Hi, one of our rental customers wants a picking robot for grid warehouses. It runs on tracks on top of a block of stacked totes, pulls one up and carries it to a picking station. They hire out whole fleets for the peak season, so the robots work round the clock, get craned from site to site and are looked after by whoever is on shift. We'd build about 1,000 a year.

It has to stay inside one grid cell, 760 × 560 mm, because others work right next to it. Keep it under 1.25 m high and 150 kg empty. The tracks are 25 mm wide, with centre lines 724 and 524 mm apart across a cell. It must run both ways and change over within a second. Totes are 650 × 450 × 360 mm and weigh up to 35 kg full. Their 5 mm rim has 22 mm corner holes at 606 × 406 mm and four slots, 39 × 9 mm, at 349 × 411 mm. They stand 21 deep, the lowest rim 7.3 m below the tracks, and that one should come up in 10 s. Laden, it should reach 3.5 m/s at 1 m/s². If the supply fails, it must stop within 5 m and hold its tote.

One charge should last an hour of hard work. The charging stations slide two sprung shoes, 142 mm apart, onto the top, at 53 V and 16 A. The site crane's claw closes round a 14 mm neck under a 20 mm head. Halls are dusty, and anywhere from 2 to 40 °C. A tyre or a battery should be changed beside the grid in 15 minutes with hand tools. We're a normal handling-equipment builder: machine shop, sheet metal and assembly here, with regular suppliers for castings, forgings, plastics, rubber, extrusions, pressings, plating, boards and drives.

The designer's answer:

## 52 mm on each side of the tote

The tote must hang inside the footprint. With 3 mm kept free to the cell's edge, the robot is 754 × 554 mm. That leaves 52 mm on each side of the tote: 3 mm of play, a 6 mm guide, a 6 mm plate, and 37 mm for wheel and drive. Hoist, electronics and lid go above the tote.

Loads at the brief's limits:

- Laden robot: 150 + 35 = 185 kg, or 1,815 N. Four wheels carry it while running.
- Hoist: 35 kg and a gripper of about 8 kg, so 422 N.
- Crane: the same 185 kg, so 1.8 kN.

## The main choices

| Question | Chosen | Alternative, and why it loses |
|---|---|---|
| Drive in 37 mm | Motor inside each wheel | Belt from a motor above: 22 mm tyre and 20 mm pulley side by side take 42 mm |
| Change of direction | All four faces slide up and down | One fixed set saves two drives, but every change lifts or lowers 185 kg, tote included |
| Hoist line | Steel tape, wound on itself | 3 mm rope on a 100 mm drum: 24 turns, so the line wanders 72 mm |

## Eight wheels, four at work

Each 160 mm wheel is the rotor of a hub motor rated at 5 N·m. Four give 4 × 5 / 0.08 = 250 N. Accelerating 185 kg at 1 m/s² takes 185 N, and rolling at an assumed 2% takes 36 N. At 480 rpm the tread runs at 4.0 m/s.

Two sealed 6004 bearings run on a steel axle pressed into the stator's hub. A back plate closes the motor against dust with a 0.5 mm labyrinth.

The wheels have no friction brake. When power fails, relays short the windings through resistors. I estimate about 4 m from 4 m/s, which needs testing.

## Sliding faces

Each face is a 6 mm carrier plate with two wheels, on profile rails along the posts. Long-side carriers rise 12 mm and end carriers 20 mm. They also go 18 and 10 mm below the parked height, where two screws must raise the laden robot: 907 N each.

A 400 W servo on a 5 mm pitch screw gives 1.27 × 2π / 0.005 × 0.9 = 1,436 N. Its 2 N·m brake holds 2.5 kN. The tyre line lies 80 mm outside the screw, which makes 73 N·m; carriages 375 mm apart take that as 194 N a pair, against 3.72 kN each. Housing and nut rock on pins, so the screw sees thrust alone. Three ribs stiffen each end carrier.

## One motor, four tapes

The 16 × 0.1 mm tapes hang near the tote's corners. One motor winds all four through a 7:1 gearbox and two 2:1 belts, so they pay out together.

- Torque: 422 N × 0.05 m = 21 N·m with the load hanging. At home, springs draw the gripper against stops under the deck, and each tape pulls 143 N: 572 N × 0.05 m = 29 N·m. The motor gives 3.18 × 14 × 0.9 = 40 N·m.
- Speed: 3,000 / 14 rpm at 50 mm gives 1.12 m/s.
- Brake: 3.2 × 14 / 0.05 = 896 N.
- Tape: the servo's peak is limited to 55 N·m at the spools, or 290 N a tape once the coils have shrunk to 47.5 mm. That makes 290 / 1.6 mm² = 181 MPa, plus 190,000 × 0.1 / 70 = 271 MPa of bending over the 70 mm rollers. The left tapes also bend the other way on their coils, so fatigue has to be worked out.

The coils shrink as they unwind. The rollers keep the tapes hanging in the same place.

## Finding and holding a tote

Four tapered pins enter the corner holes and catch an error of about 8 mm. The gripper lands on their collars, which leaves 3 mm of play under the rim for the hooks. Each toe bears right under its shaft, and the driving crank rests at dead centre, so the load can't open the hooks without power. If one hook takes 350 N, its 11 × 4 mm stem sees up to 350 / 44 + 350 × 16.5 / 81 = 79 MPa, with the load at the toe's tip. A sprung screw shares the load at each tape, and a sensor there reports slack.

## Pieces

| Pieces | Material | Process, and what it asks |
|---|---|---|
| Posts | 6063-T6 | Extruded, sawn, drilled; one section throughout |
| Walls, tub, lid, gripper tray | 5052-H32 | Laser-cut and bent |
| Deck, carriers, lift arms | 6061-T6 plate | Laser-cut, holes finished in jigs |
| Lift housings, nut blocks | 6061-T6 | Sawn from bar, bored |
| Wheel hubs, discs, stator hubs, spools | A380 | Die-cast; seats turned where needed. 8,000 wheels a year justify dies |
| Tyres | Polyurethane rubber | Moulded on the hub |
| Axles, spool shafts, knob | Steel C45 | Turned |
| Hooks, links | Stainless 304 | Laser-cut |
| Guide pins, shoes, latch blocks | Acetal | Turned or sawn; slide dry |
| Battery panels | 5052-H32, 1.2 mm | Pressed, sloping walls |
| Covers | ABS | Thermoformed, 3° draft, routed |

Motors, gearbox, screws, rails, bearings, belts, battery packs, cable reel, sensors and radio are bought.

## Power and moving cables

Two 48 V, 25 Ah packs lie in the long faces, where the 37 mm outside the plate are free above the wheels. At the supply's steady 28 A they last 50 / 28 = 1.8 h. Copper strips on the roof meet the charging shoes.

One 8 mm hybrid cable feeds each carrier in a slack bow. A spring reel with 8.5 m of flat cable follows the gripper. A separate stand-by supply keeps the drives' logic alive through a stop, so position isn't lost.

## Building and servicing it

The hoist is built on the deck, then walls and lift drives follow. Carriers come complete with wheels. Each long-side carrier sets the spacing of its two posts, one dowelled and one floating. Tub, gripper, lifting knob and lid follow; packs and covers come last.

A tyre is changed together with its rim, from outside: four screws, the disc, a circlip, then the rim. A pack hangs on two pegs while it is screwed on. Reaching and freeing it takes 20 screws: 5 in the wheel cover, 11 in the battery panel and 4 in the pack. Out and in again at an assumed 15 s each, that is 40 × 15 / 60 = 10 min, which leaves 5 min for plugs, covers and the pack itself. A panel screw every 94 mm would make it 31 screws, or 62 × 15 / 60 = 15.5 min for the screws alone. The panel's screws therefore stand up to 188 mm apart, counting the wheel cover's four that pass through its lower edge; whether they keep it tight against dust and rattling has to be tested.

## Check against the brief

| Target | Result | Verdict |
|---|---|---|
| Cell 760 × 560 mm | 754 × 554 mm | Met at rest; side play on the tracks to be tested |
| Tracks 25 mm wide, 724 and 524 mm apart | 22 mm tyres on the same centre lines | Met |
| Height 1.25 m | 1,105 mm parked, 1,123 mm with the body raised | Met |
| 150 kg empty | About 135 kg | To be tested on scales |
| 35 kg tote | 422 N hanging and 572 N at home, against 800 N rated | Met by calculation |
| Lowest of 21 totes | Needs 7.69 m, has 7.8 m | Met |
| Up in 10 s | About 7 s plus ramps | To be tested |
| 3.5 m/s, 1 m/s² | 4.0 m/s, about 1.15 m/s² | Met by calculation |
| Change within 1 s | 32 mm of travel at up to 250 mm/s, plus ramps | To be tested |
| Stop within 5 m | About 4 m | To be tested |
| Hold the tote without power | Brake 896 N, against 572 N at most; hooks at dead centre | Met at rest; to be tested on the move, since the brake takes 0.1 s to close |
| One hour's work | 1.8 h at 28 A, from the rated 50 Ah | Met by new packs; capacity at 2 °C, after ageing and charged to only 4.1 V a cell must be worked out |
| Work round the clock | Tapes see 181 + 271 = 452 MPa at the servo's peak | Not shown; the life of tapes, belts and tyres must be calculated, then tested |
| Shoes 142 mm apart | Strips at 142 mm | Met |
| Crane claw | 14 mm neck, 20 mm head | Fit met; strength of knob plate, bridges, screws and wall ledges at 1.8 kN, with the crane's jerk, still to be calculated |
| Dust, 2 to 40 °C | Sealed bearings; end covers slit for growth; no filter at the fans yet, and the tub's floor has gaps round the lift motors | Fans need filters and must blow inward, so that air leaves by the gaps; the rest to be tested |
| Tyre or battery in 15 min | Outside access; 20 screws for a pack, about 10 min | To be tested |

The trade-offs, not all of them settled:

- Neighbouring robots pass 6 mm apart, so tracks and wheels must stay true.
- A flat robot needs about 50 / 16 = 3 h on the charger, and an hour at 28 A takes 28 / 16 = 1.75 h to put back. Whether the fleet has robots to spare for that is a question to the customer, and open.
- A hoist belt can only be changed in the workshop, with the top lifted off.
- An end carrier may bow by up to 0.5 mm at the lift's peak, in front of sensors set at 1.5 mm. That needs a test.

design.py (build123d, millimetres) builds the pieces and their assembly, and ends with product, the parts list, where each made piece names the folder of its shop programs. Its other words: bodies: what moves as one, the first standing still; joins: how the copies of a body hold; joints: a tree, each at 0 in the pose drawn; stops: copies that meet at the end of a range; loops: pins that close a linkage; couples: gears, screws, belts and cables; rolls: how it runs on the floor; springs: their two ends; cables: drawn only; order: each copy with the way it comes from, and how far; show: about six seconds of the product at work; along: threaded on before the wire is fixed; bends: pressed aside as the other moves; digs: goes into the ground; yearly: how many are made in a year; spec: the ratings, loads, sizes and flows of such a product; drives: what moves each axis; tools: tool points with their payload; harnesses: wires and cables with their ends, holds and runs, cut to length; tolerances: datums, sizes and fits that matter, by piece. Part 1 of 5:

FILE: design.py
"""Single-cell grid picking robot: eight hub-motor wheels on four sliding carriers, and a tape hoist with a tote gripper."""
import math
from collections import defaultdict, namedtuple
from functools import cache, partial

from build123d import *


# ---------------------------------------------------------------- sizes
# A face has its own frame: x to the right, y up from the rail, z outward from the carrier plate.
HALF_X, HALF_Y = 377, 277  # half the footprint
WHEEL_ROOM = 37  # from a carrier plate to the footprint
PLATE, PLATE_GAP = 6, 3  # carrier plate, and its running gap to the wall
CLEAR = {3: 3.4, 4: 4.5, 5: 5.5, 6: 6.6, 8: 9}  # screw holes
Spring = namedtuple("Spring", "wire outer active_coils free_length fitted_length")

# frame
POST_X, POST_Y, POST_Z = 321, 231, (22, 794)
POST_WEB, POST_DEPTH, POST_FLANGE = 12, 46, (24, 8)
POST_EYE_Z = 776
POST_SCREW_X, POST_SCREW_Z, POST_FLOAT = 303, (520, 612, 704), 7.5  # the walls' wide holes let the carrier place the left post
POST_DOWEL, POST_DOWEL_Z = (5, 12), (566, 658)  # they place the right post
POST_LEAD, PLATE_LEAD = 6, 3  # chamfers that lead the tote in
WALL, WALL_BEND = 5, 7
DECK, DECK_Z, DECK_SIZE = 8, 486, (652, 452)  # thickness, top face
HATCH, HATCH_X, HATCH_OPENING = (166, 298, 1.5), 195, (150, 280, 25)  # two service hatches under the hoist
TUB_Z, SEAM_Z, ROOF_Z = 737, 792, 885
WALL_FOOT, WALL_LEDGE, WALL_RETURN = 33, 50, 40  # flanges: on the deck, under the tub, behind the posts
WALL_FACE = PLATE + PLATE_GAP  # depth of a wall's outer face
SIDE_WALL_Y, END_WALL_X = HALF_Y - WHEEL_ROOM - WALL_FACE, HALF_X - WHEEL_ROOM - WALL_FACE
FOOT_SCREW_IN, LEDGE_SCREW_IN = 25, 39  # from the wall's outer face
SIDE_FOOT_SCREWS, END_FOOT_SCREWS = (-225, -85, 85, 225), (-110, 110)
SIDE_LEDGE_SCREWS, END_LEDGE_SCREWS = (-255, 255), (-55, 55)

# guides
RAIL_LENGTH, RAIL_PITCH, RAIL_Y, GUIDE_HEIGHT, CARRIAGE_THREAD = 470, 25, 254, 13, 3.5
SIDE_RAIL_Z, END_RAIL_Z = 488, 435
SIDE_CARRIAGE_Z, END_CARRIAGE_Z = (303, 678), (240, 620)
CARRIAGE_HOLES = [(a, b) for a in (-10, 10) for b in (-10, 10)]
RAIL_HOLES = range(10 - RAIL_LENGTH // 2, RAIL_LENGTH // 2, RAIL_PITCH)
RAIL_SCREWS, LOCK_WASHER = RAIL_HOLES[::3], 1

# wheels: profiles are (radius, height over the carrier plate)
WHEEL_R, RIM_R, TYRE_Z, TYRE_EDGE = 80, 70, (11, 33), 3
SIDE_WHEEL_X, END_WHEEL_X = 200, 197
BEARING_SEAT, JOURNAL = 41.97, 19.99  # for a 6004 bearing whose outer ring turns: P7 in the aluminium hub, sliding on the shaft
AXLE_BORE, AXLE_SEAT = 24, 24.06  # the axle is pressed into the stator's hub
WHEEL_BEARING_Z = (7, 19)
HUB_PROFILE = [(18, 5.5), (25, 5.5), (26, 28), (27, 29), (54.5, 29), (55.5, 28), (56, 25), (66.02, 25), (66.02, 3), (66.5, 2.5), (69.5, 2.5), (RIM_R, 3),
               (RIM_R, 33), (21.5, 33), (BEARING_SEAT / 2, 32.5), (BEARING_SEAT / 2, 7), (18, 7)]
DISC_PROFILE = [(0, 34.5), (17.5, 34.5, 1), (18, 31.1), (20.3, 31.1), (20.8, 31.6), (20.8, 33), (68, 33), (68, 36), (67.5, 36.5), (55, 36.5), (53.5, 35.7),
                (40, 35.7), (38.5, 37), (0, 37)]
BACK_PLATE = (0.5, 2.5)  # it closes the motor; its lip runs inside the rim, in a labyrinth 0.5 wide
STATOR_HUB_PROFILE = [(AXLE_BORE / 2, -3.5), (12.5, -4), (17.4, -4), (17.9, -3.5), (17.9, 0), (40, 0), (40.5, BACK_PLATE[0]), (RIM_R, BACK_PLATE[0]), (RIM_R, 2), (65.5, 2),
                      (65.5, 5.5), (63, 5.5), (62.4, BACK_PLATE[1], 0.8), (40.5, BACK_PLATE[1], 0.8), (40, 7.5), (37.98, 7.5), (37.98, 23.5), (37.5, 24), (34, 24),
                      (33.2, 5.5), (32.2, 4.5), (17, 4.5, 0.8), (16.5, 6.5), (AXLE_BORE / 2, 6.5)]
CLIP_GROOVE = (19, 31, 1.3)  # diameter, height, width: for a circlip DIN 471 20 x 1.2
AXLE_PROFILE = [(5, -6), (13.5, -6), (14, -5.5), (14, -4), (AXLE_SEAT / 2, -4), (AXLE_SEAT / 2, 6), (11.6, 7), (JOURNAL / 2, 7), (JOURNAL / 2, 31), (9.5, 31), (9.5, 32.3),
                (JOURNAL / 2, 32.3), (JOURNAL / 2, 33.5), (9.5, 34), (5, 34)]
DISC_SCREW_R, PLUG_R, PLUG_D = 61, 26.5, 9
DISC_JACK_ANGLE = 34  # an M3 hole beside each screw, to jack the disc off
STATOR_SCREW_R, STATOR_PILOT, STATOR_Z, STATOR_R, STATOR_SLOTS, ROTOR_POLES = 33, 36, (7.5, 23.5), 58.5, 18, 20
LEAD_SLOT, LEAD_R = (22, 121, 205), 54  # slot in the plate for a motor's leads: width, from, to
LEAD_OUTLET, OUTLET_COLLAR = (18, 10), 2  # the leads' moulded outlet; its collar is bonded over a window of the back plate
OUTLET_AT = (0, LEAD_R - LEAD_OUTLET[1] / 2)
SENSOR_X, SENSOR_SCREWS = -82, [(-10, 50), (10, 50)]  # cell laser or measuring wheel
ODOMETER_R = 27
SWING, SWING_Z, SWING_PIVOT, SWING_STOP, SWING_STOP_HOLE = 10, 1.6, (60, 36), 17, 8.8  # arm of the measuring wheel; a screw head in the hole stops it
SWING_RANGE = 2 * math.degrees(math.asin((SWING_STOP_HOLE - 7) / 4 / SWING_STOP))  # 3 mm up and down at the wheel
SWING_SPRING, SWING_SPRING_AT, SPRING_POCKET = Spring(0.8, 6.4, 7, 23, 15), (26, 41), (6.6, 3)  # 15 N on the rail
SPRING_BLOCK, SPRING_BLOCK_X, SPRING_BLOCK_SCREWS = (30, 10, 12), 19, [(35, 58), (44, 58)]
ODOMETER_PROFILE = [(3, 19.5), (3.5, 19), (24.5, 19), (25, 19.5), (25, 20.5), (23, 20.5), (23, 24.5), (25, 24.5), (25, 25.5), (24.5, 26), (9, 26), (9, 33.5), (8.5, 34), (3, 34)]

# carriers
CARRIER_FOOT, SILL = 22, 645  # lower edge; upper edge of an end carrier
SIDE_HALF, END_HALF = POST_X - POST_WEB - GUIDE_HEIGHT, 268
SIDE_RANGE, END_RANGE = (-18, 12), (-10, 20)
BAR, BAR_DEPTH, LOW_BAR_HALF = 16, 28, 250  # frame round a battery
PANEL_Z, PANEL_HALF, PANEL_SHEET = (258, 723), 295, 1.2
PANEL_FACE, PANEL_CORNER = (544, 417), 8
SIDE_BAR_X, TOP_BAR_Z, LOW_BAR_Z, PANEL_MID = SIDE_HALF - BAR / 2, PANEL_Z[1] - BAR / 2, PANEL_Z[0] + BAR / 2, sum(PANEL_Z) / 2
SIDE_BAR_SCREWS, CROSS_BAR_SCREWS = (-156, -52, 52, 156), (-160, 160)
PANEL_ROW, PANEL_END_SCREW = (-94, 94), 260  # few screws, so that a pack is soon changed; the wheel cover's tab helps to hold the lower edge
PANEL_TOP_SCREWS, PANEL_SIDE_SCREWS, PANEL_LOW_SCREWS = (-PANEL_END_SCREW, *PANEL_ROW, PANEL_END_SCREW), (LOW_BAR_Z - PANEL_MID, *PANEL_ROW), (0,)
COVER_TAB_SCREWS = (-240, -120, 120, 240)
PACK, PACK_FOOT, PACK_SCREWS = (470, 400, 28), 2, [(x, PANEL_MID + y) for x in (-222, 222) for y in (-187, 187)]
PACK_PEGS, PACK_DROP, PACK_GRIPS = [(-150, 660), (150, 660)], 10, [(-130, 590), (130, 590)]  # a pack hangs on two keyholes, in line with its screws
CHANNEL_X, FEED_Z, FEED_TIES = 258, 650, (520, 410, 300)  # way of a side carrier's feed
END_FEED_X, END_FEED_Z, END_FEED_TIES = -120, 585, (475, 390, 300)  # an end carrier's feed comes through under the upper rib
FEED_TURN, LEAD_TIE, SLOT_TIE_Z = (-175, 240), (130, 216), 166  # cable ties
LUG_Z = 740
LINER, LINER_Z, LINER_SCREWS = (20, 6), (CARRIER_FOOT + PLATE_LEAD, 440), (44, 240, 425)
SIDE_LINER_X, END_LINER_X = 277, 160  # near the corners, where they square the tote
RIB, RIB_SCREWS = (444, BAR, 18), (-210, -120, -30, 30, 120, 210)  # three ribs keep an end carrier flat between its lift arms, carriages and wheels
RIBS = [(0, 618, 0), (-231, 384, 90), (231, 384, 90)]  # x, z, heading
END_CARRIAGE_HOLE = 3.8  # takes up the spacing of the rails
DRIVE_BOARD, DRIVE_BOARD_Z, FEED_PEGS = (196, 116), 126, [(-8.4, 51.4), (8.4, 51.4)]

# covers
COVER_FACE, COVER_WALL, COVER_DRAFT, COVER_EDGE, COVER_WASHER = 33.5, 2.5, 3, 5.5, 0.8
COVER_BACK, COVER_RETURN, COVER_BEVEL = 20.5, -10, (250, 22)  # end of the rims, and of the lower cover's sides; where the side bevel starts, and its angle
WHEEL_COVER = dict(half=292, top=257, ear=174, stem=108, foot=26, radii=(18, 20, 88, 14))
LOWER_COVER = dict(half=274, top=492, ear=171, stem=105, foot=24, radii=(22, 26, 90, 17))
COVER_THINNING = 0.2  # forming draws the rims at a lower cover's top and foot thinner than its face
COVER_TAB = (510, 274)  # width, top
UPPER_COVER, UPPER_COVER_Z, UPPER_CORNER = (538, 229), 629.5, 30
UPPER_WINDOW, UPPER_WINDOW_AT = (30, 26, 5), (-46, 536)
UPPER_SCREWS = [(x, y) for x in (-195, 195) for y in (539, 720)]
LOWER_FACE_SCREWS = [(0, 315)] + [(x, y) for x in (-216, 216) for y in (315, 445)]
LOWER_STEM_SCREW, WHEEL_STEM_SCREW = (0, 58), (0, 40)
COVER_SLIT = (19, 2)  # across the holes of an end cover, which give as the plastic grows and shrinks; one plain hole places the lower cover
LOWER_SCREWS = LOWER_FACE_SCREWS + [LOWER_STEM_SCREW]
LOWER_SLITS = LOWER_SCREWS[1:]
NOTCH = (-112, -51, 58, 24)  # for the measuring wheel: from, to, top, radius
RETURN_Z = (190, 478)  # the lower cover's sides reach back beside the plate

# wheel lift: the screw is the z axis and the wall lies toward -y
LIFT_IN, LIFT_LEAD = 44, 5  # from the wall's inner face
NUT_BLOCK, HOUSING, HOUSING_Z = (60, 40, 32), (60, 60, 81), 614
TRUNNION, TRUNNION_FLOAT, BUSH_SEAT, BUSH_FLANGE = (10, 26), 0.5, 12, 1  # nut and housing each rock on two dowels, so the screw takes thrust alone
ARM, ARM_Z, ARM_REACH = 12, 537, LIFT_IN + WALL + PLATE_GAP
ARM_X = HOUSING[0] / 2 + TRUNNION_FLOAT + BUSH_FLANGE + ARM / 2
ARM_PIN_Z, ARM_SCREW_OFF = ARM_Z + NUT_BLOCK[2] / 2, 8
HANGER_Z, HANGER_ROOT, HANGER_SCREW_OFF = 650, 68, 24
ARM_SCREWS = [(a * ARM_X, ARM_PIN_Z + b * ARM_SCREW_OFF) for a in (-1, 1) for b in (-1, 1)]
HANGER_SCREWS = [(a * ARM_X, HANGER_Z + b * HANGER_SCREW_OFF) for a in (-1, 1) for b in (-1, 1)]
NUT_D, NUT_PCD, BUFFER = 28, 38, 3  # for the nut of a 16 x 5 ball screw
THRUST_D, THRUST_B, THRUST_LIP, LIP_TOP = 32, 15.9, 26, 19  # for a 3201 bearing
LIFT_PILOT, LIFT_PCD, LIFT_CHAMBER, LIFT_MOTOR = 50, 70, 6, 128  # for a servo with a 60 flange
COUPLING_Z, COUPLING_ROOM, KEY_HOLE, KEY_HOLE_AT = 27, 34, 10, (10, 32)
CAP, CAP_SCREWS = (58, 40, 3), [(-22, 0), (22, 0)]
END_SENSOR_X, END_SENSOR_Z, END_SENSOR_OUT, SENSOR_LENGTH = 60, 615, 1.5, 30
TARGET, TARGET_LEAD = (24, 18, 3), 4  # a window in the carrier, whose edge passes the sensor this far before the stop

# hoist
HOIST_Z, SHAFT_X, TAPE_X, TAPE_Y, HOIST_TRAVEL = 556, 145.5, 276, 190, 7800  # down to the lowest of 21 totes
SHOW_DROP = 620
TAPE_WIDTH, TAPE, CORE_R, COIL_R, ROLLER_R = 16, 0.1, 47, 50, 35  # a roller is 700 tape thicknesses across
MEAN_COIL_R = (COIL_R + math.sqrt(COIL_R ** 2 - HOIST_TRAVEL * TAPE / math.pi)) / 2  # the coils shrink as they pay out
TAPE_SLOT = (36, 56)
CHEEK, CHEEK_Y, CHEEK_HEEL, CHEEK_SCREWS, BELT_SETTING = 15, 170, 29, (-18, 70), 3
CHEEK_DOWEL, CHEEK_DOWELS, CHEEK_DOWEL_OUT, GUIDE_SLOT = (6, 20), (0, 98), 7, 6.05  # two dowels in a cheek's milled foot run in milled slots of the deck
JACK_BLOCK, JACK_X, JACK_Z, JACK_SCREWS = (24, 15, 25), 96, 17, [(-6, 0), (6, 0)]  # its screw pushes a cheek outward, to tension the belt
KEEPER, KEEPER_GAP, KEEPER_BACK, KEEPER_LEG = 10, (2, 3), 18, 60  # thickness; gaps to coil and roller; depth of its back; its reach behind the coil
KEEPER_SCREWS, KEEPER_POST = [(35, 56), (90, 49)], TAPE_Y - CHEEK_Y - KEEPER // 2  # it stands off its cheek, 3.5 from the flanges on each side
ROLLER_X = TAPE_X - ROLLER_R - SHAFT_X
SHAFT_JOURNAL = 20.01  # k5, for a 6004 bearing whose inner ring turns
CHEEK_BORE, CHEEK_SEATS = 36, {1: (41.99, 12), -1: (42.02, 12.4)}  # diameter and depth: K6 in the right cheek, which locates the shaft; G7 in the left, where the ring floats
KEYS = {20: (6, 6, 3.5, 12.8), 24: (8, 7, 4, 15.3)}  # DIN 6885 by shaft: width, height, depth in the shaft, reach of the hub's keyway
SHAFT_D, SHAFT_HALF, SHAFT_SHOULDER, PULLEY_SEAT = 25, 200, 100, 24
SHAFT_KEYS = [(-185, 22, 20), (122, 28, PULLEY_SEAT), (185, 22, 20)]  # middle, length, shaft
SPOOL_LENGTH = 30.5  # it stands proud of the shaft, so the end screw clamps spool and inner ring to the shoulder
SPOOL_PROFILE = [(10, 0.5), (10.5, 0), (13, 0), (13.8, 2), (15.2, 2), (15.5, 16.5), (16, 17.5), (39.5, 17), (40.5, 16), (41, 9.5), (54, 9.5), (54, 11.1), (CORE_R, 11.5),
                 (CORE_R, 28.5), (54, 28.9), (54, SPOOL_LENGTH), (41, SPOOL_LENGTH), (40.5, 24), (39.5, 23), (16, 22.5), (15.5, 23.5), (15.2, SPOOL_LENGTH),
                 (10.5, SPOOL_LENGTH), (10, 30)]
ROLLER_ENDS, ROLLER_FLANGE = (1.2, 38.8), ROLLER_R + 4
ROLLER_PROFILE = [(6, 2.2), (7, ROLLER_ENDS[0]), (11, ROLLER_ENDS[0]), (11, 9), (ROLLER_FLANGE, 9), (ROLLER_FLANGE, 11.5), (ROLLER_R, 11.5), (ROLLER_R, 28.5),
                  (ROLLER_FLANGE, 28.5), (ROLLER_FLANGE, 31), (11, 31), (11, ROLLER_ENDS[1]), (7, ROLLER_ENDS[1]), (6, 37.8)]
GEAR_RATIO, GEARBOX_Y, GEARBOX, GEARBOX_PILOT, GEARBOX_PCD, HOIST_MOTOR, HOIST_PCD = 7, 80, 85, 60, 70, 145, 90
BRACKET, BRACKET_WALL, BRACKET_SEAT, BRACKET_HOLE = (120, 60, 115), 10, 3.5, 30
BRACKET_SCREWS = [(x, y) for x in (-51, 51) for y in (-40, -14)]
BELT_PITCH, BELT_TEETH, BELT_WIDTH, PULLEY_TEETH, BELT_Y = 5, 104, 15, (30, 60), (112, 132)  # HTD 5M
REEL_AT, REEL_SCREWS, HOME_SENSOR_AT, HOME_SENSOR_Z = (-84, -50), [(0, -92), (0, 92)], (80, -60), 466
REEL_OUTLET, REEL_MOUTH = 70, 30  # the flat cable leaves the drum at a tangent, straight down
CABLE_AT = (REEL_AT[0], REEL_AT[1] + REEL_OUTLET)

# gripper, from its underside
GRIPPER, TRAY_SHEET, TRAY_CHAMFER, GRIPPER_LID = (640, 440, 63), 3, 12, 1.5
TOTE, TOTE_MOUTH, TOTE_RIM, TOTE_SLOT = (650, 450, 360), (596, 396, 20), 5, (39, 9)  # the rim points outward, and has a slot for each hook
COLLAR, LATCH_PLAY = 6, 3  # the gripper lands on the collars of its pins; the hooks then have this play under the rim
ANCHOR, ANCHOR_WALL, ANCHOR_X, ANCHOR_SCREWS = (70, 44), 5, -15, [(0, -13), (0, 13)]  # a slice of square tube; places are from its tape
ANCHOR_TOP = TRAY_SHEET + ANCHOR[0]
DOCK_X, DOCK_HOLE = -30, 21  # at home the anchors are drawn onto four pins under the deck, up to their collars
GRIPPER_Z = DECK_Z - DECK - COLLAR - ANCHOR_TOP
TOTE_Z = GRIPPER_Z - COLLAR - LATCH_PLAY
GUIDE_PIN_AT = (303, 203)  # for the corner holes of the tote
GUIDE_PIN_PROFILE = [(0, 0), (13.5, 0), (14, 0.5), (14, COLLAR), (10, COLLAR), (10, 20), (2.5, 47), (1.5, 48), (0, 48)]
TAPE_SPRING = Spring(3, 20, 8, 60, 53)  # 20 N/mm: 143 N when docked, against 105 N of weight
SEAT_Z, SEAT_FLANGE, SEAT_SLEEVE = ANCHOR_TOP - ANCHOR_WALL - TAPE_SPRING.fitted_length, 2, 37
SLACK_SPRING, SLACK_TRAVEL = Spring(0.7, 8.2, 14, 43, 25), 7  # 7.5 N, against 20 N of an empty gripper's weight: it draws a slack tape's shackle down onto the sensor
SEAT_HEAD, SEAT_BORES = 2, (10.5, 8.5, CLEAR[6])  # where the levelling screw's head bears; bores for that head, the slack spring and the shank
SEAT_POCKET = SEAT_HEAD + SLACK_SPRING.fitted_length
SEAT_PROFILE = [(0, -SEAT_FLANGE), (11, -SEAT_FLANGE), (11, 0), (6.5, 0), (6.5, SEAT_SLEEVE - 0.5), (6, SEAT_SLEEVE), (0, SEAT_SLEEVE)]  # the sleeve lands before the spring is solid
SEAT_RANGE = (TRAY_SHEET + ANCHOR_WALL + SEAT_FLANGE - SEAT_Z, TAPE_SPRING.fitted_length - SEAT_SLEEVE)  # from an empty gripper to a snatch
UNDOCKED = 90  # degrees of the spools that lower the gripper off its pins
SHACKLE, SHACKLE_FOOT, SHACKLE_Z = (16, 42, 38), 21, ANCHOR_TOP - SEAT_RANGE[0] + SLACK_TRAVEL  # its screw levels the gripper by 3 mm each way
SHACKLE_PIN, SHACKLE_PIN_AT, SHACKLE_PIN_IN, SHACKLE_PIN_HOLE = (5, 50), (0, 16), 13, 5.7  # it slides in the anchor, looser than the screw, and only keeps the shackle from turning
SLACK_SENSOR, SLACK_SENSOR_AT, SENSOR_NUT = (5, 25), (0, -16), (8, 2.5)  # flush in the anchor's top, under the shackle
CLAMP, CLAMP_SCREWS, CLAMP_Z = (34, 14, 5), [(-11, 0), (11, 0)], 30
SHOE_PROFILE, SHOE_FLAT, SHOE_SCREWS, SHOE_SEAT = [(0, 6), (5, 6), (10, 18), (10, 48), (5, 60), (0, 60)], 4, (23, 43), 7  # shoes fill the corners out to the tote's outline
LATCH_Y, LATCH_Z, HOOK_X, HOOK_SHEET, LATCH_D, LATCH_FLATS = 196, 16, 203, 4, 11.9, 9  # in a latch's frame, whose x is its shaft
LATCH_BLOCK, SENSOR_BLOCK, LATCH_BLOCK_SCREWS = (16, 36, 25), (16, 45, 45), [(0, -12), (0, 12)]
LATCH_BLOCK_X = HOOK_X - 0.3 - LATCH_BLOCK[0] / 2
HOOK_SENSOR_R, HOOK_SENSORS, HOOK_SENSOR_GAP = 25, {"shut": 125, "open": 60}, 1  # each sees a hook's tail within 5 degrees of its end
THROW, TAIL, CRANK_Y, CRANK, LINK_SHEET = 8, 23, 120, (28, 14), 5
TOE, TOE_ROOT = LATCH_Z + COLLAR + LATCH_PLAY + TOTE_RIM, -2  # the slot in the rim ends here, so the toe bears under the shaft
LINK = LATCH_Y - CRANK_Y
LATCH_MOTOR_X, MOUNT_SHEET, MOUNT_RIVETS = 176, 3, [(-18, -11), (-18, 11)]
TOTE_SENSOR_X, CABLE_POST_SCREWS, GRIPPER_BOARD, GRIPPER_LID_AT = GUIDE_PIN_AT[0], [(-22, 0), (22, 0)], (100, 76), (255, 130)

# tub and lid
LID, LID_SHEET, LID_CHAMFER = (646, 452), 2, 12
HINGE_LENGTH, HINGE_LEAF, HINGE_SHEET, HINGE_RIVETS, HINGE_RIVET_Z = 400, 25, 1.5, (-180, -60, 60, 180), 15
HINGE_X = -LID[0] / 2 - 3.5
PIN_Z, LID_SWING = 833, 68
STRAP, STRAP_DROP, STRAP_RING = 22, 62, (36, 29)
PIN_GRIP, PIN_LENGTH, PIN_HOLE, BALL_ROOM = 12, 18, 6.2, 12
STRUT_FOOT, STRUT_HEAD, STRUT_POST = (159, 759), (-126, 811), 20
STRUT_POST_PROFILE = [(3, 0), (17, 0), (17.5, 0.5), (17.5, 3), (7, 7), (7, STRUT_POST - 0.5), (6.5, STRUT_POST), (3, STRUT_POST)]
BRIDGE_X, BRIDGE, BRIDGE_HALF, BRIDGE_LEG, BRIDGE_FOOT, BRIDGE_Z = 57, 12, 221, 20, 10, (812, 848)
BRIDGE_SCREW_Y, CLINCH_HOLE = SIDE_WALL_Y - LEDGE_SCREW_IN, 8.7
KNOB_PLATE, KNOB_PLATE_SCREW_Y = (140, 80, 12), 27
KNOB_Z = BRIDGE_Z[1] + KNOB_PLATE[2]
KNOB_PROFILE = [(0, -32), (6.5, -32), (8, -30.5), (8, -4), (6.5, -4), (6.5, 0), (19.5, 0), (20, 0.5), (20, 38), (10, 52), (10, 72), (7, 78), (7, 107), (10, 107), (10, 112), (3, 130), (0, 130)]
PAD_PILLAR, PAD_WALL, PAD_GAP = 20, 2.65, 0.4  # the wall is what forming leaves of a 3 mm sheet
PAD_BASE, PAD_TOP, PAD_HEIGHT, PAD_HOLE, LID_HOLE = (210, 286), (186, 164), PAD_PILLAR + PAD_WALL, 86, 100
CONTACT, CONTACT_X, CONTACT_BEVEL, CONTACT_GAP = (30, 146, 4), 71, 60, 1.3  # a strip lies in a window of the pad, and its ramps start below the pad's face
CONTACT_SCREWS, CONTACT_POST = [(CONTACT_X, -55), (CONTACT_X, 55)], (CONTACT_X, 0)
PAD_PLATE, PAD_SCREW_AT = (20, 1.5), (42, 46)
TERMINAL, TERMINAL_HOLE = 30, 10.5
LAMP_AT, STOP_AT, START_AT, ISOLATOR_AT, RADIO_AT = (-268, -178), (296, 184), (296, 128), (190, 152), (-188, 144)
ROD_AERIALS, WHIP_AT = [(-232, -197), (266, 194)], (205, -128)
LID_PLUGS = {22: [(-126, -135), (-126, -167)], 14: [(-180, -150), (-208, -150)]}  # by the size of their holes
STATUS_AT, STATUS_SLOT, STATUS_BUTTON_AT = (-298, 142), (6, 86), (0, -38)
RADIO_NECK = 16
ISOLATOR_SCREWS, ISOLATOR_DEPTH = [(-34, 0), (34, 0)], 30
ISOLATOR_STUDS = [(0, 15), (-15, 0), (0, -15), (15, 0)]  # two for the packs' pole, two for the charger's
STUDS, LUG = [(0, -13), (0, 13)], 1  # of the contactor; thickness of a ring terminal
FAN_Y, FAN_Z, FAN_SCREWS = 130, 767, [(-16, -16), (16, 16)]
POWER_BOARD, CONTROL_BOARD, CONTROL_BOARD_X = (220, 210), (90, 130), -180
CONTACTOR_AT, CONTACTOR_SCREWS, CONTACTOR_HEIGHT = (185, 45), [(0, -30), (0, 30)], 52
RESISTOR, RESISTOR_AT, RESISTOR_SCREWS = (100, 40, 20), (110, 150), [(-58, 0), (58, 0)]
BOARD_HEIGHT, BOARD_SHEET, BOARD_MARGIN = 10, 1.6, 5
GROMMET_HOLE, GROMMET_BORE = 32, 9  # the largest plug, the hoist's Mini-Fit 2x6, passes with 28.1 across its corners
GROMMET_FLARE, FEED_SLANT = 3, 28  # leads pass a carrier slanting down, so that their bend stays clear of its panel
GROMMETS = {"front feed": (-205, -150), "back feed": (205, 150), "front pack": (205, -150), "back pack": (-205, 150), "right feed": (240, -100),
            "left feed": (-240, 100), "hoist": (105, -150), "reel": (-120, -150)}
MOUNT_STUD, STUD_FLANGE = (0, 11), (11, 0.8)  # a tie mount is nutted onto the flange of a weld stud
FLOOR_MOUNTS = {"signal": (-230, -105, 0), "power": (-230, 185, 0)}  # tie mounts: x, y, heading
ROOF_MOUNTS = {**FLOOR_MOUNTS, "fork": (-105, 180, 0), "isolator": (38, 156, 0), "contacts": (-5, 105, 270), "radio way": (-190, 10, 90),
               "way 1": (-105, -105, 0), "way 2": (20, -105, 0), "way 3": (155, -70, 35), "buttons": (240, 45, 75), "charge": (175, 45, 235)}

LOW = (Align.CENTER, Align.CENTER, Align.MIN)
HIGH = (Align.CENTER, Align.CENTER, Align.MAX)
X, Y, Z = Vector(1, 0, 0), Vector(0, 1, 0), Vector(0, 0, 1)
BOTH = (-1, 1)


# ---------------------------------------------------------------- features
def top(z):
    return Plane.XY.offset(z)


def circle_of(radius, count, start=45):
    return [(radius * math.cos(math.radians(start + k * 360 / count)), radius * math.sin(math.radians(start + k * 360 / count))) for k in range(count)]


def around(centre, points):
    return [(centre[0] + x, centre[1] + y) for x, y in points]


def corners(x, y):
    return [(a * x, b * y) for a in BOTH for b in BOTH]


def board_holes(size):
    """Corner holes; a large board is also held at its middle and at the middle of its edges."""
    x, y = size[0] / 2 - BOARD_MARGIN, size[1] / 2 - BOARD_MARGIN
    return corners(x, y) + ([(0, -y), (0, y), (-x, 0), (x, 0), (0, 0)] if min(size) > 150 else [])


def holes(plane, points, d, depth, sunk=0, back=False, pointed=False):
    """Holes that go in against the plane's normal, or along it if back; sunk: the size of a countersunk screw."""
    with Locations(*[plane.location * Pos(x, y) * Rot(180 * back, 0, 0) for x, y in points]):
        Cylinder(d / 2, depth, align=HIGH, mode=Mode.SUBTRACT)
        if pointed:
            with Locations((0, 0, -depth)):
                Cone(0, d / 2, 0.3 * d, align=HIGH, mode=Mode.SUBTRACT)
        if sunk:
            Cone(d / 2, 1.12 * sunk, 1.12 * sunk - d / 2, align=HIGH, mode=Mode.SUBTRACT)


def boss(points, d, z0, z1, mode=Mode.ADD):
    with Locations(*[(x, y, z0) for x, y in points]):
        Cylinder(d / 2, z1 - z0, align=LOW, mode=mode)


def block(x0, x1, y0, y1, z0, z1, mode=Mode.ADD):
    with Locations(((x0 + x1) / 2, (y0 + y1) / 2, (z0 + z1) / 2)):
        Box(abs(x1 - x0), abs(y1 - y0), abs(z1 - z0), mode=mode)


def window(x0, x1, y0, y1, radius, mode=Mode.SUBTRACT):
    with Locations(((x0 + x1) / 2, (y0 + y1) / 2)):
        if radius:
            RectangleRounded(abs(x1 - x0), abs(y1 - y0), radius, mode=mode)
        else:
            Rectangle(abs(x1 - x0), abs(y1 - y0), mode=mode)


def circles(points, d, mode=Mode.SUBTRACT):
    with Locations(*points):
        Circle(d / 2, mode=mode)


def outline(points):
    """A sketch through corners (x, y), or (x, y, radius) where one is rounded."""
    if sum(a[0] * b[1] - a[1] * b[0] for a, b in zip(points, points[1:] + points[:1])) < 0:
        points = points[::-1]
    with BuildSketch() as sketch:
        Polygon(*[p[:2] for p in points], align=None)
        for x, y, radius in (p for p in points if len(p) == 3):
            fillet(sketch.vertices().sort_by_distance((x, y, 0))[0], radius)
    return sketch.sketch


def mirrored(points):
    return points + [(-p[0], *p[1:]) for p in points[::-1]]


def spin(profile, mode=Mode.ADD):
    revolve(Plane.XZ * outline(profile), Axis.Z, mode=mode)


def keyway(bore, z0, z1):
    width, _, _, reach = KEYS[bore]
    block(0, reach, -width / 2, width / 2, z0, z1, Mode.SUBTRACT)


def hexagon(across, z0, z1, mode=Mode.ADD):
    extrude(top(z0) * outline(circle_of(across / math.sqrt(3), 6, 0)), z1 - z0, mode=mode)


def flange(middle, length, out, up, sheet, radius, height, wing=0.0):
    """A square bend and its leg. middle: where the bend leaves the outer face; the leg runs on past the bend by wing at both ends."""
    plane, outer = Plane(origin=middle, x_dir=out, z_dir=out.cross(up)), radius + sheet
    with BuildSketch() as bend:
        with Locations((0, outer)):
            Circle(outer)
            Circle(radius, mode=Mode.SUBTRACT)
        Rectangle(outer, outer, align=Align.MIN, mode=Mode.INTERSECT)
    extrude(plane * bend.sketch, length / 2, both=True)
    extrude(plane * outline([(radius, outer), (outer, outer), (outer, height), (radius, height)]), length / 2 + wing, both=True)


def octagon(length, width, cut):
    return mirrored([(length / 2 - cut, -width / 2), (length / 2, cut - width / 2), (length / 2, width / 2 - cut), (length / 2 - cut, width / 2)])


def tray(length, width, height, sheet, cut, up):
    """A folded box with bevelled corners; the outer face of its floor lies at z = 0."""
    floor = octagon(length - 4 * sheet, width - 4 * sheet, cut)
    extrude(outline(floor), sheet, dir=up)
    for a, b in zip(floor, floor[1:] + floor[:1]):
        edge = Vector(b) - Vector(a)
        flange((Vector(a) + Vector(b)) / 2, edge.length - sheet, edge.normalized().cross(Z), up, sheet, sheet, height, wing=0.8 * sheet)


# ---------------------------------------------------------------- frame
def post_section(hand):
    wide, thick = POST_FLANGE
    return [(x, hand * y, 1) for x, y in ((0, 0), (0, POST_DEPTH), (-POST_WEB, POST_DEPTH), (-POST_WEB, thick), (-wide, thick), (-wide, 0))]


def corner_post(hand):
    with BuildPart() as post:
        with BuildSketch(top(POST_Z[0])):
            add(outline(post_section(hand)))
        extrude(amount=POST_Z[1] - POST_Z[0])
        middle = hand * (RAIL_Y - POST_Y)
        holes(Plane.YZ, [(middle, z + step) for z in (SIDE_RAIL_Z, END_RAIL_Z) for step in RAIL_SCREWS], 3, POST_WEB)
        holes(Plane.YZ, [(middle, POST_EYE_Z)], CLEAR[6], POST_WEB, sunk=6)
        holes(Plane.XZ, [(POST_SCREW_X - POST_X, z) for z in POST_SCREW_Z], 6, POST_FLANGE[1], back=hand < 0)
        if hand > 0:
            holes(Plane.XZ, [(POST_SCREW_X - POST_X, z) for z in POST_DOWEL_Z], POST_DOWEL[0] - 0.02, POST_FLANGE[1])
        extrude(Plane.YZ * outline([(0, POST_Z[0]), (hand * POST_LEAD, POST_Z[0]), (0, POST_Z[0] + POST_LEAD)]), -POST_FLANGE[0], mode=Mode.SUBTRACT)
    return post.part


def make_right_post():
    return corner_post(1)


def make_left_post():
    return corner_post(-1)


def wall_features(travel, foot_half, ledge_half, foot_screws, ledge_screws):
    """What all four walls have: foot, two ledges, and the seat of a lift drive. The windows' edges stop the carrier."""
    bend = WALL + WALL_BEND
    flange((0, DECK_Z + bend, 0), 2 * foot_half, -Y, -Z, WALL, WALL_BEND, WALL_FOOT)
    gap = ARM_X + ARM / 2 + 2.5
    for side in BOTH:
        flange((side * (ledge_half + gap) / 2, TUB_Z - bend, 0), ledge_half - gap, Y, -Z, WALL, WALL_BEND, WALL_LEDGE)
    low, high = ARM_Z - BUFFER + travel[0], ARM_Z + NUT_BLOCK[2] + BUFFER + travel[1]
    for side in BOTH:
        extrude(Pos(side * ARM_X, 0) * outline(mirrored([(ARM / 2 + 4, low, 3), (ARM / 2 + 4, high, 3)])), -WALL, mode=Mode.SUBTRACT)
    holes(Plane.XY, HANGER_SCREWS, CLEAR[5], WALL, sunk=5)
    holes(Plane.XY, [(side * END_SENSOR_X, END_SENSOR_Z) for side in BOTH], 8, WALL)
    holes(Plane.XZ.offset(-DECK_Z), [(x, -FOOT_SCREW_IN) for x in foot_screws], 5, WALL)
    holes(Plane.XZ.offset(-TUB_Z), [(x, -LEDGE_SCREW_IN) for x in ledge_screws], 5, WALL, back=True)


def make_side_wall():
    with BuildPart() as wall:
        with BuildSketch():
            window(1 - POST_X, POST_X - 1, DECK_Z + WALL + WALL_BEND, TUB_Z - WALL - WALL_BEND, 3, Mode.ADD)
            for side in BOTH:
                window(side * (CHANNEL_X - 34), side * (CHANNEL_X + 22), FEED_Z - 41, FEED_Z + 45, 10)
                window(side * 110, side * 195, 530, 690, 15)
        extrude(amount=-WALL)
        wall_features(SIDE_RANGE, TAPE_X - 20, 275, SIDE_FOOT_SCREWS, SIDE_LEDGE_SCREWS)  # the foot ends short of the tapes
        holes(Plane.XY, [(side * POST_SCREW_X, z) for side in BOTH for z in POST_SCREW_Z], POST_FLOAT, WALL)
        holes(Plane.XY, [(-POST_SCREW_X, z) for z in POST_DOWEL_Z], POST_DOWEL[0] + 0.03, WALL)
        holes(Plane.XZ.offset(-TUB_Z), [(side * BRIDGE_X, -LEDGE_SCREW_IN) for side in BOTH], CLINCH_HOLE, WALL, back=True)
    return wall.part


def make_end_wall():
    bend = WALL + WALL_BEND
    half, low = SIDE_WALL_Y - WALL - bend, DECK_Z + bend
    with BuildPart() as wall:
        with BuildSketch():
            add(outline(mirrored([(half, low), (half, TUB_Z), (178, TUB_Z, 3), (178, TUB_Z - bend, 3)])))
            window(END_FEED_X - 28, END_FEED_X + 34, END_FEED_Z - 35, END_FEED_Z + 51, 10)
            window(95, 170, 560, 690, 15)
        extrude(amount=-WALL)
        wall_features(END_RANGE, 185, 170, END_FOOT_SCREWS, END_LEDGE_SCREWS)
        for side in BOTH:
            flange((side * half, (low + TUB_Z) / 2, 0), TUB_Z - low, X * side, -Z, WALL, WALL_BEND, WALL_RETURN)
            holes(Plane.YZ.offset(side * (half + bend)), [(z, POST_SCREW_X - END_WALL_X) for z in POST_SCREW_Z], POST_FLOAT, WALL, back=side < 0)
        holes(Plane.XY, UPPER_SCREWS, 4, WALL)
    return wall.part


DECK_SCREWS = ([(x, side * (SIDE_WALL_Y - FOOT_SCREW_IN)) for side in BOTH for x in SIDE_FOOT_SCREWS]
               + [(side * (END_WALL_X - FOOT_SCREW_IN), y) for side in BOTH for y in END_FOOT_SCREWS])
CHEEK_HOLES = [p for x in CHEEK_SCREWS for p in corners(SHAFT_X + x, CHEEK_Y - CHEEK / 2)]
HATCH_SCREWS = corners(HATCH[0] / 2 - 9, HATCH[1] / 2 - 9)
JACK_HOLES = [p for at in corners(JACK_X, CHEEK_Y - CHEEK / 2) for p in around(at, JACK_SCREWS)]
GUIDE_SLOTS = [p for x in CHEEK_DOWELS for p in corners(SHAFT_X + x, CHEEK_Y - CHEEK / 2)]
DOCK_PINS = corners(TAPE_X + DOCK_X, TAPE_Y)


def make_deck():
    with BuildPart() as deck:
        with BuildSketch():
            RectangleRounded(*DECK_SIZE, 12)
            with Locations(*corners(TAPE_X, TAPE_Y)):
                RectangleRounded(*TAPE_SLOT, 6, mode=Mode.SUBTRACT)
            with Locations(CABLE_AT):
                RectangleRounded(32, 22, 6, mode=Mode.SUBTRACT)
            circles(DOCK_PINS, CLEAR[6])
            with Locations((-HATCH_X, 0), (HATCH_X, 0)):
                RectangleRounded(*HATCH_OPENING, mode=Mode.SUBTRACT)
                circles(HATCH_SCREWS, 4)
            circles(DECK_SCREWS + JACK_HOLES, CLEAR[5])
            with Locations(*CHEEK_HOLES):  # the cheeks slide, to tension the belts
                SlotCenterToCenter(2 * BELT_SETTING, 7, mode=Mode.SUBTRACT)
            with Locations(*GUIDE_SLOTS):  # a feeler between dowel and slot end sets both cheeks of a shaft alike
                SlotCenterToCenter(2 * BELT_SETTING, GUIDE_SLOT, mode=Mode.SUBTRACT)
            circles(around((0, GEARBOX_Y), BRACKET_SCREWS), 6)
            circles(around(REEL_AT, REEL_SCREWS), 5)
            circles([HOME_SENSOR_AT], 8)
        extrude(amount=-DECK)
    return deck.part


def make_deck_hatch():
    """Keeps hands off the belts, and their dust out of the tote."""
    with BuildPart() as hatch:
        with BuildSketch():
            RectangleRounded(*HATCH[:2], 9)
            circles(HATCH_SCREWS, CLEAR[4])
        extrude(amount=HATCH[2])
    return hatch.part


def make_bridge():
    floor, inner = TUB_Z + LID_SHEET, BRIDGE_HALF - BRIDGE_LEG
    toe = BRIDGE_SCREW_Y - 10
    with BuildPart() as bridge:
        with BuildSketch():
            add(outline(mirrored([(inner, BRIDGE_Z[0], 4), (inner, floor + BRIDGE_FOOT, 3), (toe, floor + BRIDGE_FOOT, 2), (toe, floor), (BRIDGE_HALF, floor, 2),
                                  (BRIDGE_HALF, BRIDGE_Z[1], 6)])))
            circles([(side * (BRIDGE_HALF - PIN_GRIP), PIN_Z) for side in BOTH], BALL_ROOM)  # the ball of a lid pin springs out here
        extrude(amount=BRIDGE / 2, both=True)
        crown = Plane.XZ.offset(-BRIDGE_Z[1])
        holes(crown, [(side * KNOB_PLATE_SCREW_Y, 0) for side in BOTH], 6, 18, back=True)
        holes(crown, [(side * BRIDGE_SCREW_Y, 0) for side in BOTH], 7, BRIDGE_Z[1] - BRIDGE_Z[0], back=True)  # for the driver
        holes(Plane.XZ.offset(-floor), [(side * BRIDGE_SCREW_Y, 0) for side in BOTH], CLEAR[6], BRIDGE_FOOT)
        for side in BOTH:
            holes(Plane.YZ.offset(side * BRIDGE_HALF), [(PIN_Z, 0)], PIN_HOLE, PIN_GRIP, back=side < 0)
    return bridge.part


def make_knob_plate():
    with BuildPart() as plate:
        with BuildSketch():
            RectangleRounded(*KNOB_PLATE[:2], 10)
            circles([(0, 0)], 16)
            circles(corners(BRIDGE_X, KNOB_PLATE_SCREW_Y), CLEAR[6])
        extrude(amount=KNOB_PLATE[2])
    return plate.part


def make_lifting_knob():
    with BuildPart() as knob:
        spin(KNOB_PROFILE)
    return knob.part


# ---------------------------------------------------------------- wheels
def make_wheel_hub():
    with BuildPart() as hub:
        spin(HUB_PROFILE)
        holes(top(TYRE_Z[1]), circle_of(DISC_SCREW_R, 4), 4, 8)
    return hub.part


def make_wheel_disc():
    with BuildPart() as disc:
        spin(DISC_PROFILE)
        holes(top(WHEEL_ROOM - 0.5), circle_of(DISC_SCREW_R, 4), CLEAR[4], 4, sunk=4)
        holes(top(WHEEL_ROOM - 0.5), circle_of(DISC_SCREW_R, 4, DISC_JACK_ANGLE), 3, 4)
        holes(top(WHEEL_ROOM), [(PLUG_R, 0)], PLUG_D, 6)
    return disc.part


def make_tyre():
    with BuildPart() as tyre:
        spin([(RIM_R, TYRE_Z[0]), (WHEEL_R, TYRE_Z[0], TYRE_EDGE), (WHEEL_R, TYRE_Z[1], TYRE_EDGE), (RIM_R, TYRE_Z[1])])
    return tyre.part


def stator_casting(profile):
    with BuildPart() as casting:
        spin(profile)
        with Locations((0, 0, 2)), Locations(*circle_of(STATOR_SCREW_R, 4)):
            Cone(4.7, 4.1, 15, align=LOW)
        with BuildSketch():
            with Locations(OUTLET_AT):
                RectangleRounded(LEAD_OUTLET[0] + 1, LEAD_OUTLET[1] + 1, 1)
        extrude(amount=BACK_PLATE[1], mode=Mode.SUBTRACT)
    return casting.part


def make_stator_hub():
    with BuildPart() as hub:
        add(stator_casting(STATOR_HUB_PROFILE))
        holes(Plane.XY, circle_of(STATOR_SCREW_R, 4), 5, 14, back=True)
    return hub.part


def make_wheel_axle():
    with BuildPart() as axle:
        spin(AXLE_PROFILE)
    return axle.part


def make_measuring_wheel():
    with BuildPart() as wheel:
        spin(ODOMETER_PROFILE)
        holes(Plane.YZ.offset(9), [(0, 30)], 4, 9)
    return wheel.part


SWING_STOP_AT = (SWING_PIVOT[0] - SWING_STOP, SWING_PIVOT[1])


def make_swing_arm():
    x, y = SWING_PIVOT
    back = SWING_SPRING_AT[1] + SPRING_POCKET[1]
    with BuildPart() as arm:
        with BuildSketch():
            add(outline([(x + 8, y - 8, 7), (x + 8, back, 7), (19, back, 3), (15, 56, 3), (-15, 56, 3), (-15, 43, 2), (7, 43, 12), (16, 34, 8), (16, y - 8, 2)]))
            circles([SWING_PIVOT], 6)
            circles([SWING_STOP_AT], SWING_STOP_HOLE)
            circles(SENSOR_SCREWS, 3)
        extrude(amount=SWING)
        holes(Plane.XZ.offset(-back), [(SWING_SPRING_AT[0], SWING / 2)], *SPRING_POCKET, back=True, pointed=True)
    return arm.part


SPRING_BLOCK_Y = SWING_SPRING_AT[1] + SWING_SPRING.fitted_length - SPRING_POCKET[1]


def make_spring_block():
    with BuildPart() as part:
        with Locations((SPRING_BLOCK_X, SPRING_BLOCK_Y)):
            Box(*SPRING_BLOCK, align=Align.MIN)
        holes(Plane.XZ.offset(-SPRING_BLOCK_Y), [(SWING_SPRING_AT[0], SWING_Z + SWING / 2)], *SPRING_POCKET, pointed=True)
        holes(top(SPRING_BLOCK[2]), SPRING_BLOCK_SCREWS, CLEAR[3], SPRING_BLOCK[2])
    return part.part


def make_spring(spring):
    return make_ring(spring.outer - 2 * spring.wire, spring.outer, spring.fitted_length)


# ---------------------------------------------------------------- carriers
def carrier_openings(wheel_x, travel, feed_x, feed_z, feed_ties, stem_screw, liner_x):
    """What both carrier plates have: wheel pilots, lead slots, tie slots, targets of the end sensors, and tapped holes."""
    for side, end in zip(BOTH, travel):
        circles([(side * wheel_x, WHEEL_R)], STATOR_PILOT)
        window(side * wheel_x - LEAD_SLOT[0] / 2, side * wheel_x + LEAD_SLOT[0] / 2, *LEAD_SLOT[1:], 3)
        with Locations((side * END_SENSOR_X, END_SENSOR_Z - end - side * (TARGET[1] / 2 - TARGET_LEAD))):
            RectangleRounded(*TARGET, mode=Mode.SUBTRACT)
    with Locations(*[(feed_x + side * 6, z) for side in BOTH for z in feed_ties]):
        RectangleRounded(6, 10, 2, mode=Mode.SUBTRACT)
    with Locations(*[(x, LEAD_TIE[1] + y) for x, y in corners(LEAD_TIE[0], 6)]):
        RectangleRounded(10, 6, 2, mode=Mode.SUBTRACT)
    with Locations(*[(side * (wheel_x - LEAD_SLOT[0] / 2 - 9), SLOT_TIE_Z) for side in BOTH]):
        RectangleRounded(6, 10, 2, mode=Mode.SUBTRACT)
    circles([(feed_x, feed_z)], GROMMET_HOLE)
    circles(around((0, DRIVE_BOARD_Z), board_holes(DRIVE_BOARD)) + around((SENSOR_X, 0), SENSOR_SCREWS + SPRING_BLOCK_SCREWS), 3)
    circles([(side * liner_x, z) for side in BOTH for z in LINER_SCREWS] + [stem_screw] + around((SENSOR_X, 0), [SWING_STOP_AT]), 4)
    circles(around((SENSOR_X, 0), [SWING_PIVOT]), 5)

def carrier_lead_in():
    extrude(Plane.YZ * outline([(CARRIER_FOOT, -PLATE), (CARRIER_FOOT + PLATE_LEAD, -PLATE), (CARRIER_FOOT, PLATE_LEAD - PLATE)]), HALF_X, both=True, mode=Mode.SUBTRACT)


def stator_screws(wheel_x):
    return [p for side in BOTH for p in around((side * wheel_x, WHEEL_R), circle_of(STATOR_SCREW_R, 4))]


BAR_SCREWS = ([(side * SIDE_BAR_X, PANEL_MID + z) for side in BOTH for z in SIDE_BAR_SCREWS]
              + [(x, z) for x in CROSS_BAR_SCREWS for z in (LOW_BAR_Z, TOP_BAR_Z)])
PANEL_SCREWS = ([(x, TOP_BAR_Z) for x in PANEL_TOP_SCREWS] + [(x, LOW_BAR_Z) for x in PANEL_LOW_SCREWS]
                + [(side * SIDE_BAR_X, PANEL_MID + z) for side in BOTH for z in PANEL_SIDE_SCREWS])


def make_side_carrier():
    with BuildPart() as plate:
        with BuildSketch():
            add(outline(mirrored([(SIDE_HALF, CARRIER_FOOT, 6), (SIDE_HALF, PANEL_Z[1], 3), (14, PANEL_Z[1], 3), (14, LUG_Z + 12, 10)])))
            carrier_openings(SIDE_WHEEL_X, SIDE_RANGE, -CHANNEL_X, FEED_Z, FEED_TIES, WHEEL_STEM_SCREW, SIDE_LINER_X)
            circles([(CHANNEL_X, FEED_Z)], GROMMET_HOLE)
            with Locations(*around(FEED_TURN, [(0, -6), (0, 6)])):
                RectangleRounded(10, 6, 2, mode=Mode.SUBTRACT)
            for side in BOTH:
                window(side * 90, side * 200, 330, 580, 20)
            circles(PACK_SCREWS + PACK_PEGS, 5)
            circles([(0, LUG_Z)], 6)
        extrude(amount=-PLATE)
        holes(top(-PLATE), stator_screws(SIDE_WHEEL_X) + BAR_SCREWS, CLEAR[5], PLATE, sunk=5, back=True)
        holes(Plane.XY, ARM_SCREWS, CLEAR[6], PLATE, sunk=6)
        carrier_lead_in()
    return plate.part


END_CARRIAGE_SCREWS = [p for side in BOTH for z in END_CARRIAGE_Z for p in around((side * RAIL_Y, z), CARRIAGE_HOLES)]
RIB_HOLES = [p for x, z, turn in RIBS for along in RIB_SCREWS for p in around((x, z), circle_of(along, 1, turn))]


def make_end_carrier():
    with BuildPart() as plate:
        with BuildSketch():
            window(-END_HALF, END_HALF, CARRIER_FOOT, SILL, 6, Mode.ADD)
            carrier_openings(END_WHEEL_X, END_RANGE, END_FEED_X, END_FEED_Z, END_FEED_TIES, LOWER_STEM_SCREW, END_LINER_X)
            for side in BOTH:
                window(side * 150, side * 212, 480, 590, 15)
                window(side * 30, side * 100, 250, 440, 15)
            circles(LOWER_FACE_SCREWS, 4)
            circles([UPPER_WINDOW_AT], 6)
            circles(END_CARRIAGE_SCREWS, END_CARRIAGE_HOLE)
        extrude(amount=-PLATE)
        holes(top(-PLATE), stator_screws(END_WHEEL_X) + RIB_HOLES, CLEAR[5], PLATE, sunk=5, back=True)
        holes(Plane.XY, ARM_SCREWS, CLEAR[6], PLATE, sunk=6)
        carrier_lead_in()
    return plate.part


def make_carrier_rib():
    with BuildPart() as rib:
        Box(*RIB, align=LOW)
        holes(Plane.XY, [(x, 0) for x in RIB_SCREWS], 5, RIB[2], back=True)
    return rib.part


SIDE_CARRIAGE_SCREWS = [p for z in SIDE_CARRIAGE_Z for p in around((z - PANEL_MID, BAR_DEPTH / 2), CARRIAGE_HOLES)]


def frame_bar(length, plate_screws, panel_screws, cross_holes=()):
    with BuildPart() as bar:
        Box(length, BAR, BAR_DEPTH, align=LOW)
        holes(Plane.XY, [(x, 0) for x in plate_screws], 5, 14, back=True)
        holes(top(BAR_DEPTH), [(x, 0) for x in panel_screws], 4, 12)
        if cross_holes:
            holes(Plane.XZ.offset(BAR / 2), cross_holes, CLEAR[3], BAR)
    return bar.part


def make_side_bar():
    return frame_bar(PANEL_Z[1] - PANEL_Z[0], SIDE_BAR_SCREWS, PANEL_SIDE_SCREWS, SIDE_CARRIAGE_SCREWS)


def make_top_bar():
    return frame_bar(2 * (SIDE_HALF - BAR) - 1, CROSS_BAR_SCREWS, PANEL_TOP_SCREWS)


def make_low_bar():
    return frame_bar(2 * LOW_BAR_HALF, CROSS_BAR_SCREWS, PANEL_LOW_SCREWS + COVER_TAB_SCREWS)


def make_carrier_lug():
    """The eye by which a carrier is hung in the workshop; it lies folded down."""
    with BuildPart() as lug:
        with BuildSketch():
            add(outline([(-14, -13, 12), (36, -7, 6), (36, 7, 6), (-14, 13, 10)]))
            circles([(0, 0)], CLEAR[6])
            circles([(26, 0)], 6.6)
        extrude(amount=HOOK_SHEET)
    return lug.part


def make_cavity_guide():
    with BuildPart() as guide:
        with BuildSketch(Plane.YZ):
            Polygon((LINER_Z[0], 0), (LINER_Z[1], 0), (LINER_Z[1], LINER[1]), (LINER_Z[0] + LINER[1] * math.tan(math.radians(60)), LINER[1]), align=None)
        extrude(amount=LINER[0] / 2, both=True)
        holes(top(LINER[1]), [(0, z) for z in LINER_SCREWS], CLEAR[4], LINER[1], sunk=4)
    return guide.part


# ---------------------------------------------------------------- skin
def panel_form(inset, margin=0.0):
    """All that lies under the battery panel's outer face, or under a face inset from it."""
    flat, rise = BAR_DEPTH + PANEL_SHEET - inset, COVER_FACE - BAR_DEPTH - PANEL_SHEET
    grow = rise - inset * math.tan(math.radians(22.5))
    with BuildPart() as form:
        block(-PANEL_HALF - margin, PANEL_HALF + margin, PANEL_Z[0] - margin, PANEL_Z[1] + margin, -margin, flat)
        with BuildSketch(top(flat)):
            with Locations((0, PANEL_MID)):
                RectangleRounded(PANEL_FACE[0] + 2 * grow, PANEL_FACE[1] + 2 * grow, PANEL_CORNER + grow)
        extrude(amount=rise, taper=45)
        fillet(form.faces().sort_by(Axis.Z)[-1].edges(), 5 - inset)
        fillet(form.faces().filter_by(Plane.XY).sort_by(Axis.Z)[1].inner_wires()[0].edges(), 3 + inset)
    return form.part


def make_battery_panel():
    with BuildPart() as panel:
        add(panel_form(0))
        add(panel_form(PANEL_SHEET, 1), mode=Mode.SUBTRACT)
        holes(top(COVER_FACE), PANEL_SCREWS + [(x, LOW_BAR_Z) for x in COVER_TAB_SCREWS], CLEAR[4], 10)
    return panel.part


def tee(inset, half, top, ear, stem, foot, radii):
    """Outline of a cover with two wheel arches."""
    return mirrored([(stem - inset, foot + inset, radii[3] - inset), (stem - inset, ear + inset, radii[2] + inset),
                     (half - inset, ear + inset, radii[1] - inset), (half - inset, top - inset, radii[0] - inset)])


def cover_form(shape, back, inset, bevelled, deeper):
    """The solid under a formed cover's outer face (inset 0) or inner face; deeper runs it on past the rim."""
    with BuildPart() as form:
        with BuildSketch(top(back - deeper)):
            add(outline(shape(inset - deeper * math.tan(math.radians(COVER_DRAFT)))))
        extrude(amount=COVER_FACE - inset - back + deeper, taper=COVER_DRAFT)
        if bevelled:
            start, angle = COVER_BEVEL[0] - inset * math.tan(math.radians(COVER_BEVEL[1] / 2)), math.radians(COVER_BEVEL[1])
            with BuildSketch(Plane.XZ):
                add(outline(mirrored([(start + 40, -50), (start + 40, COVER_FACE - inset - 40 * math.tan(angle)), (start, COVER_FACE - inset, 12 - inset)])))
            extrude(amount=-ROOF_Z, mode=Mode.INTERSECT)
        front = Shell([f for f in form.faces() if f.normal_at().Z > 0.5])
        rim = [e for e in front.edges() if sum(any(e.is_same(k) for k in f.edges()) for f in front.faces()) == 1]
        fillet(rim, COVER_EDGE - inset)
    return form.part


def wheel_cover_form(inset, deeper=0):
    with BuildPart() as form:
        add(cover_form(partial(tee, **WHEEL_COVER), COVER_BACK, inset, False, deeper))
        half, slope, face = COVER_TAB[0] / 2 - inset, math.tan(math.radians(COVER_DRAFT)), BAR_DEPTH + PANEL_SHEET + COVER_WALL - inset
        with BuildSketch(Plane.XZ.offset(-COVER_TAB[1] - deeper)):
            add(outline(mirrored([(half + slope * deeper, COVER_BACK - deeper), (half - slope * (face - COVER_BACK), face, 4 - inset)])))
        extrude(amount=COVER_TAB[1] + deeper - WHEEL_COVER["top"] + 12)
        if deeper:
            split(bisect_by=Plane((0, COVER_TAB[1] + deeper, COVER_BACK - deeper), z_dir=(0, 1, slope)), keep=Keep.BOTTOM)
    return form.part


def lower_cover_form(inset, deeper=0):
    inner = {"top": LOWER_COVER["top"] + COVER_THINNING, "foot": LOWER_COVER["foot"] - COVER_THINNING} if inset else {}
    return cover_form(partial(tee, **{**LOWER_COVER, **inner}), COVER_RETURN, inset, True, deeper)


def upper_cover_form(inset, deeper=0):
    def shape(less):
        x, y = UPPER_COVER[0] / 2 - less, UPPER_COVER[1] / 2 - less
        return mirrored([(x, UPPER_COVER_Z - y, UPPER_CORNER - less), (x, UPPER_COVER_Z + y, UPPER_CORNER - less)])
    return cover_form(shape, COVER_BACK, inset, True, deeper)


NOTCH_OUTLINE = [(NOTCH[1], 10), (NOTCH[1], NOTCH[2], NOTCH[3]), (NOTCH[0], NOTCH[2]), (NOTCH[0], 10)]


def notched(cover):
    with BuildPart() as part:
        add(cover)
        extrude(outline(NOTCH_OUTLINE), WHEEL_ROOM, mode=Mode.SUBTRACT)
    return part.part


@cache
def make_front_wheel_cover():
    with BuildPart() as cover:
        add(wheel_cover_form(0))
        add(wheel_cover_form(COVER_WALL, 2), mode=Mode.SUBTRACT)
        block(-HALF_X, HALF_X, WHEEL_COVER["top"], SILL, 0, BAR_DEPTH + PANEL_SHEET, Mode.SUBTRACT)  # the tab lies on the battery panel
        holes(top(COVER_FACE), [(x, LOW_BAR_Z) for x in COVER_TAB_SCREWS] + [WHEEL_STEM_SCREW], CLEAR[4], 10)
        holes(top(COVER_FACE), [(x, LOW_BAR_Z) for x in PANEL_LOW_SCREWS], 9, 10)
    return cover.part


def make_back_wheel_cover():
    return notched(make_front_wheel_cover())


def slit_outline():
    with BuildSketch() as slit:
        SlotOverall(*COVER_SLIT)
    return slit.sketch


def slit_holes(screws, slits):
    holes(top(COVER_FACE), screws, CLEAR[4], 10)
    for at in slits:
        extrude(top(COVER_FACE) * Pos(*at) * slit_outline(), -10, mode=Mode.SUBTRACT)


@cache
def make_left_lower_cover():
    with BuildPart() as cover:
        add(lower_cover_form(0))
        add(lower_cover_form(COVER_WALL, 2), mode=Mode.SUBTRACT)
        with BuildSketch(top(COVER_BACK)):  # the rim is cut back where it passes over the plate
            window(-HALF_X, HALF_X, 0, SILL, 0, Mode.ADD)
            window(-HALF_X, HALF_X, *RETURN_Z, 0)
        extrude(amount=-WHEEL_ROOM, mode=Mode.SUBTRACT)
        slit_holes(LOWER_SCREWS, LOWER_SLITS)
    return cover.part


def make_right_lower_cover():
    return notched(make_left_lower_cover())
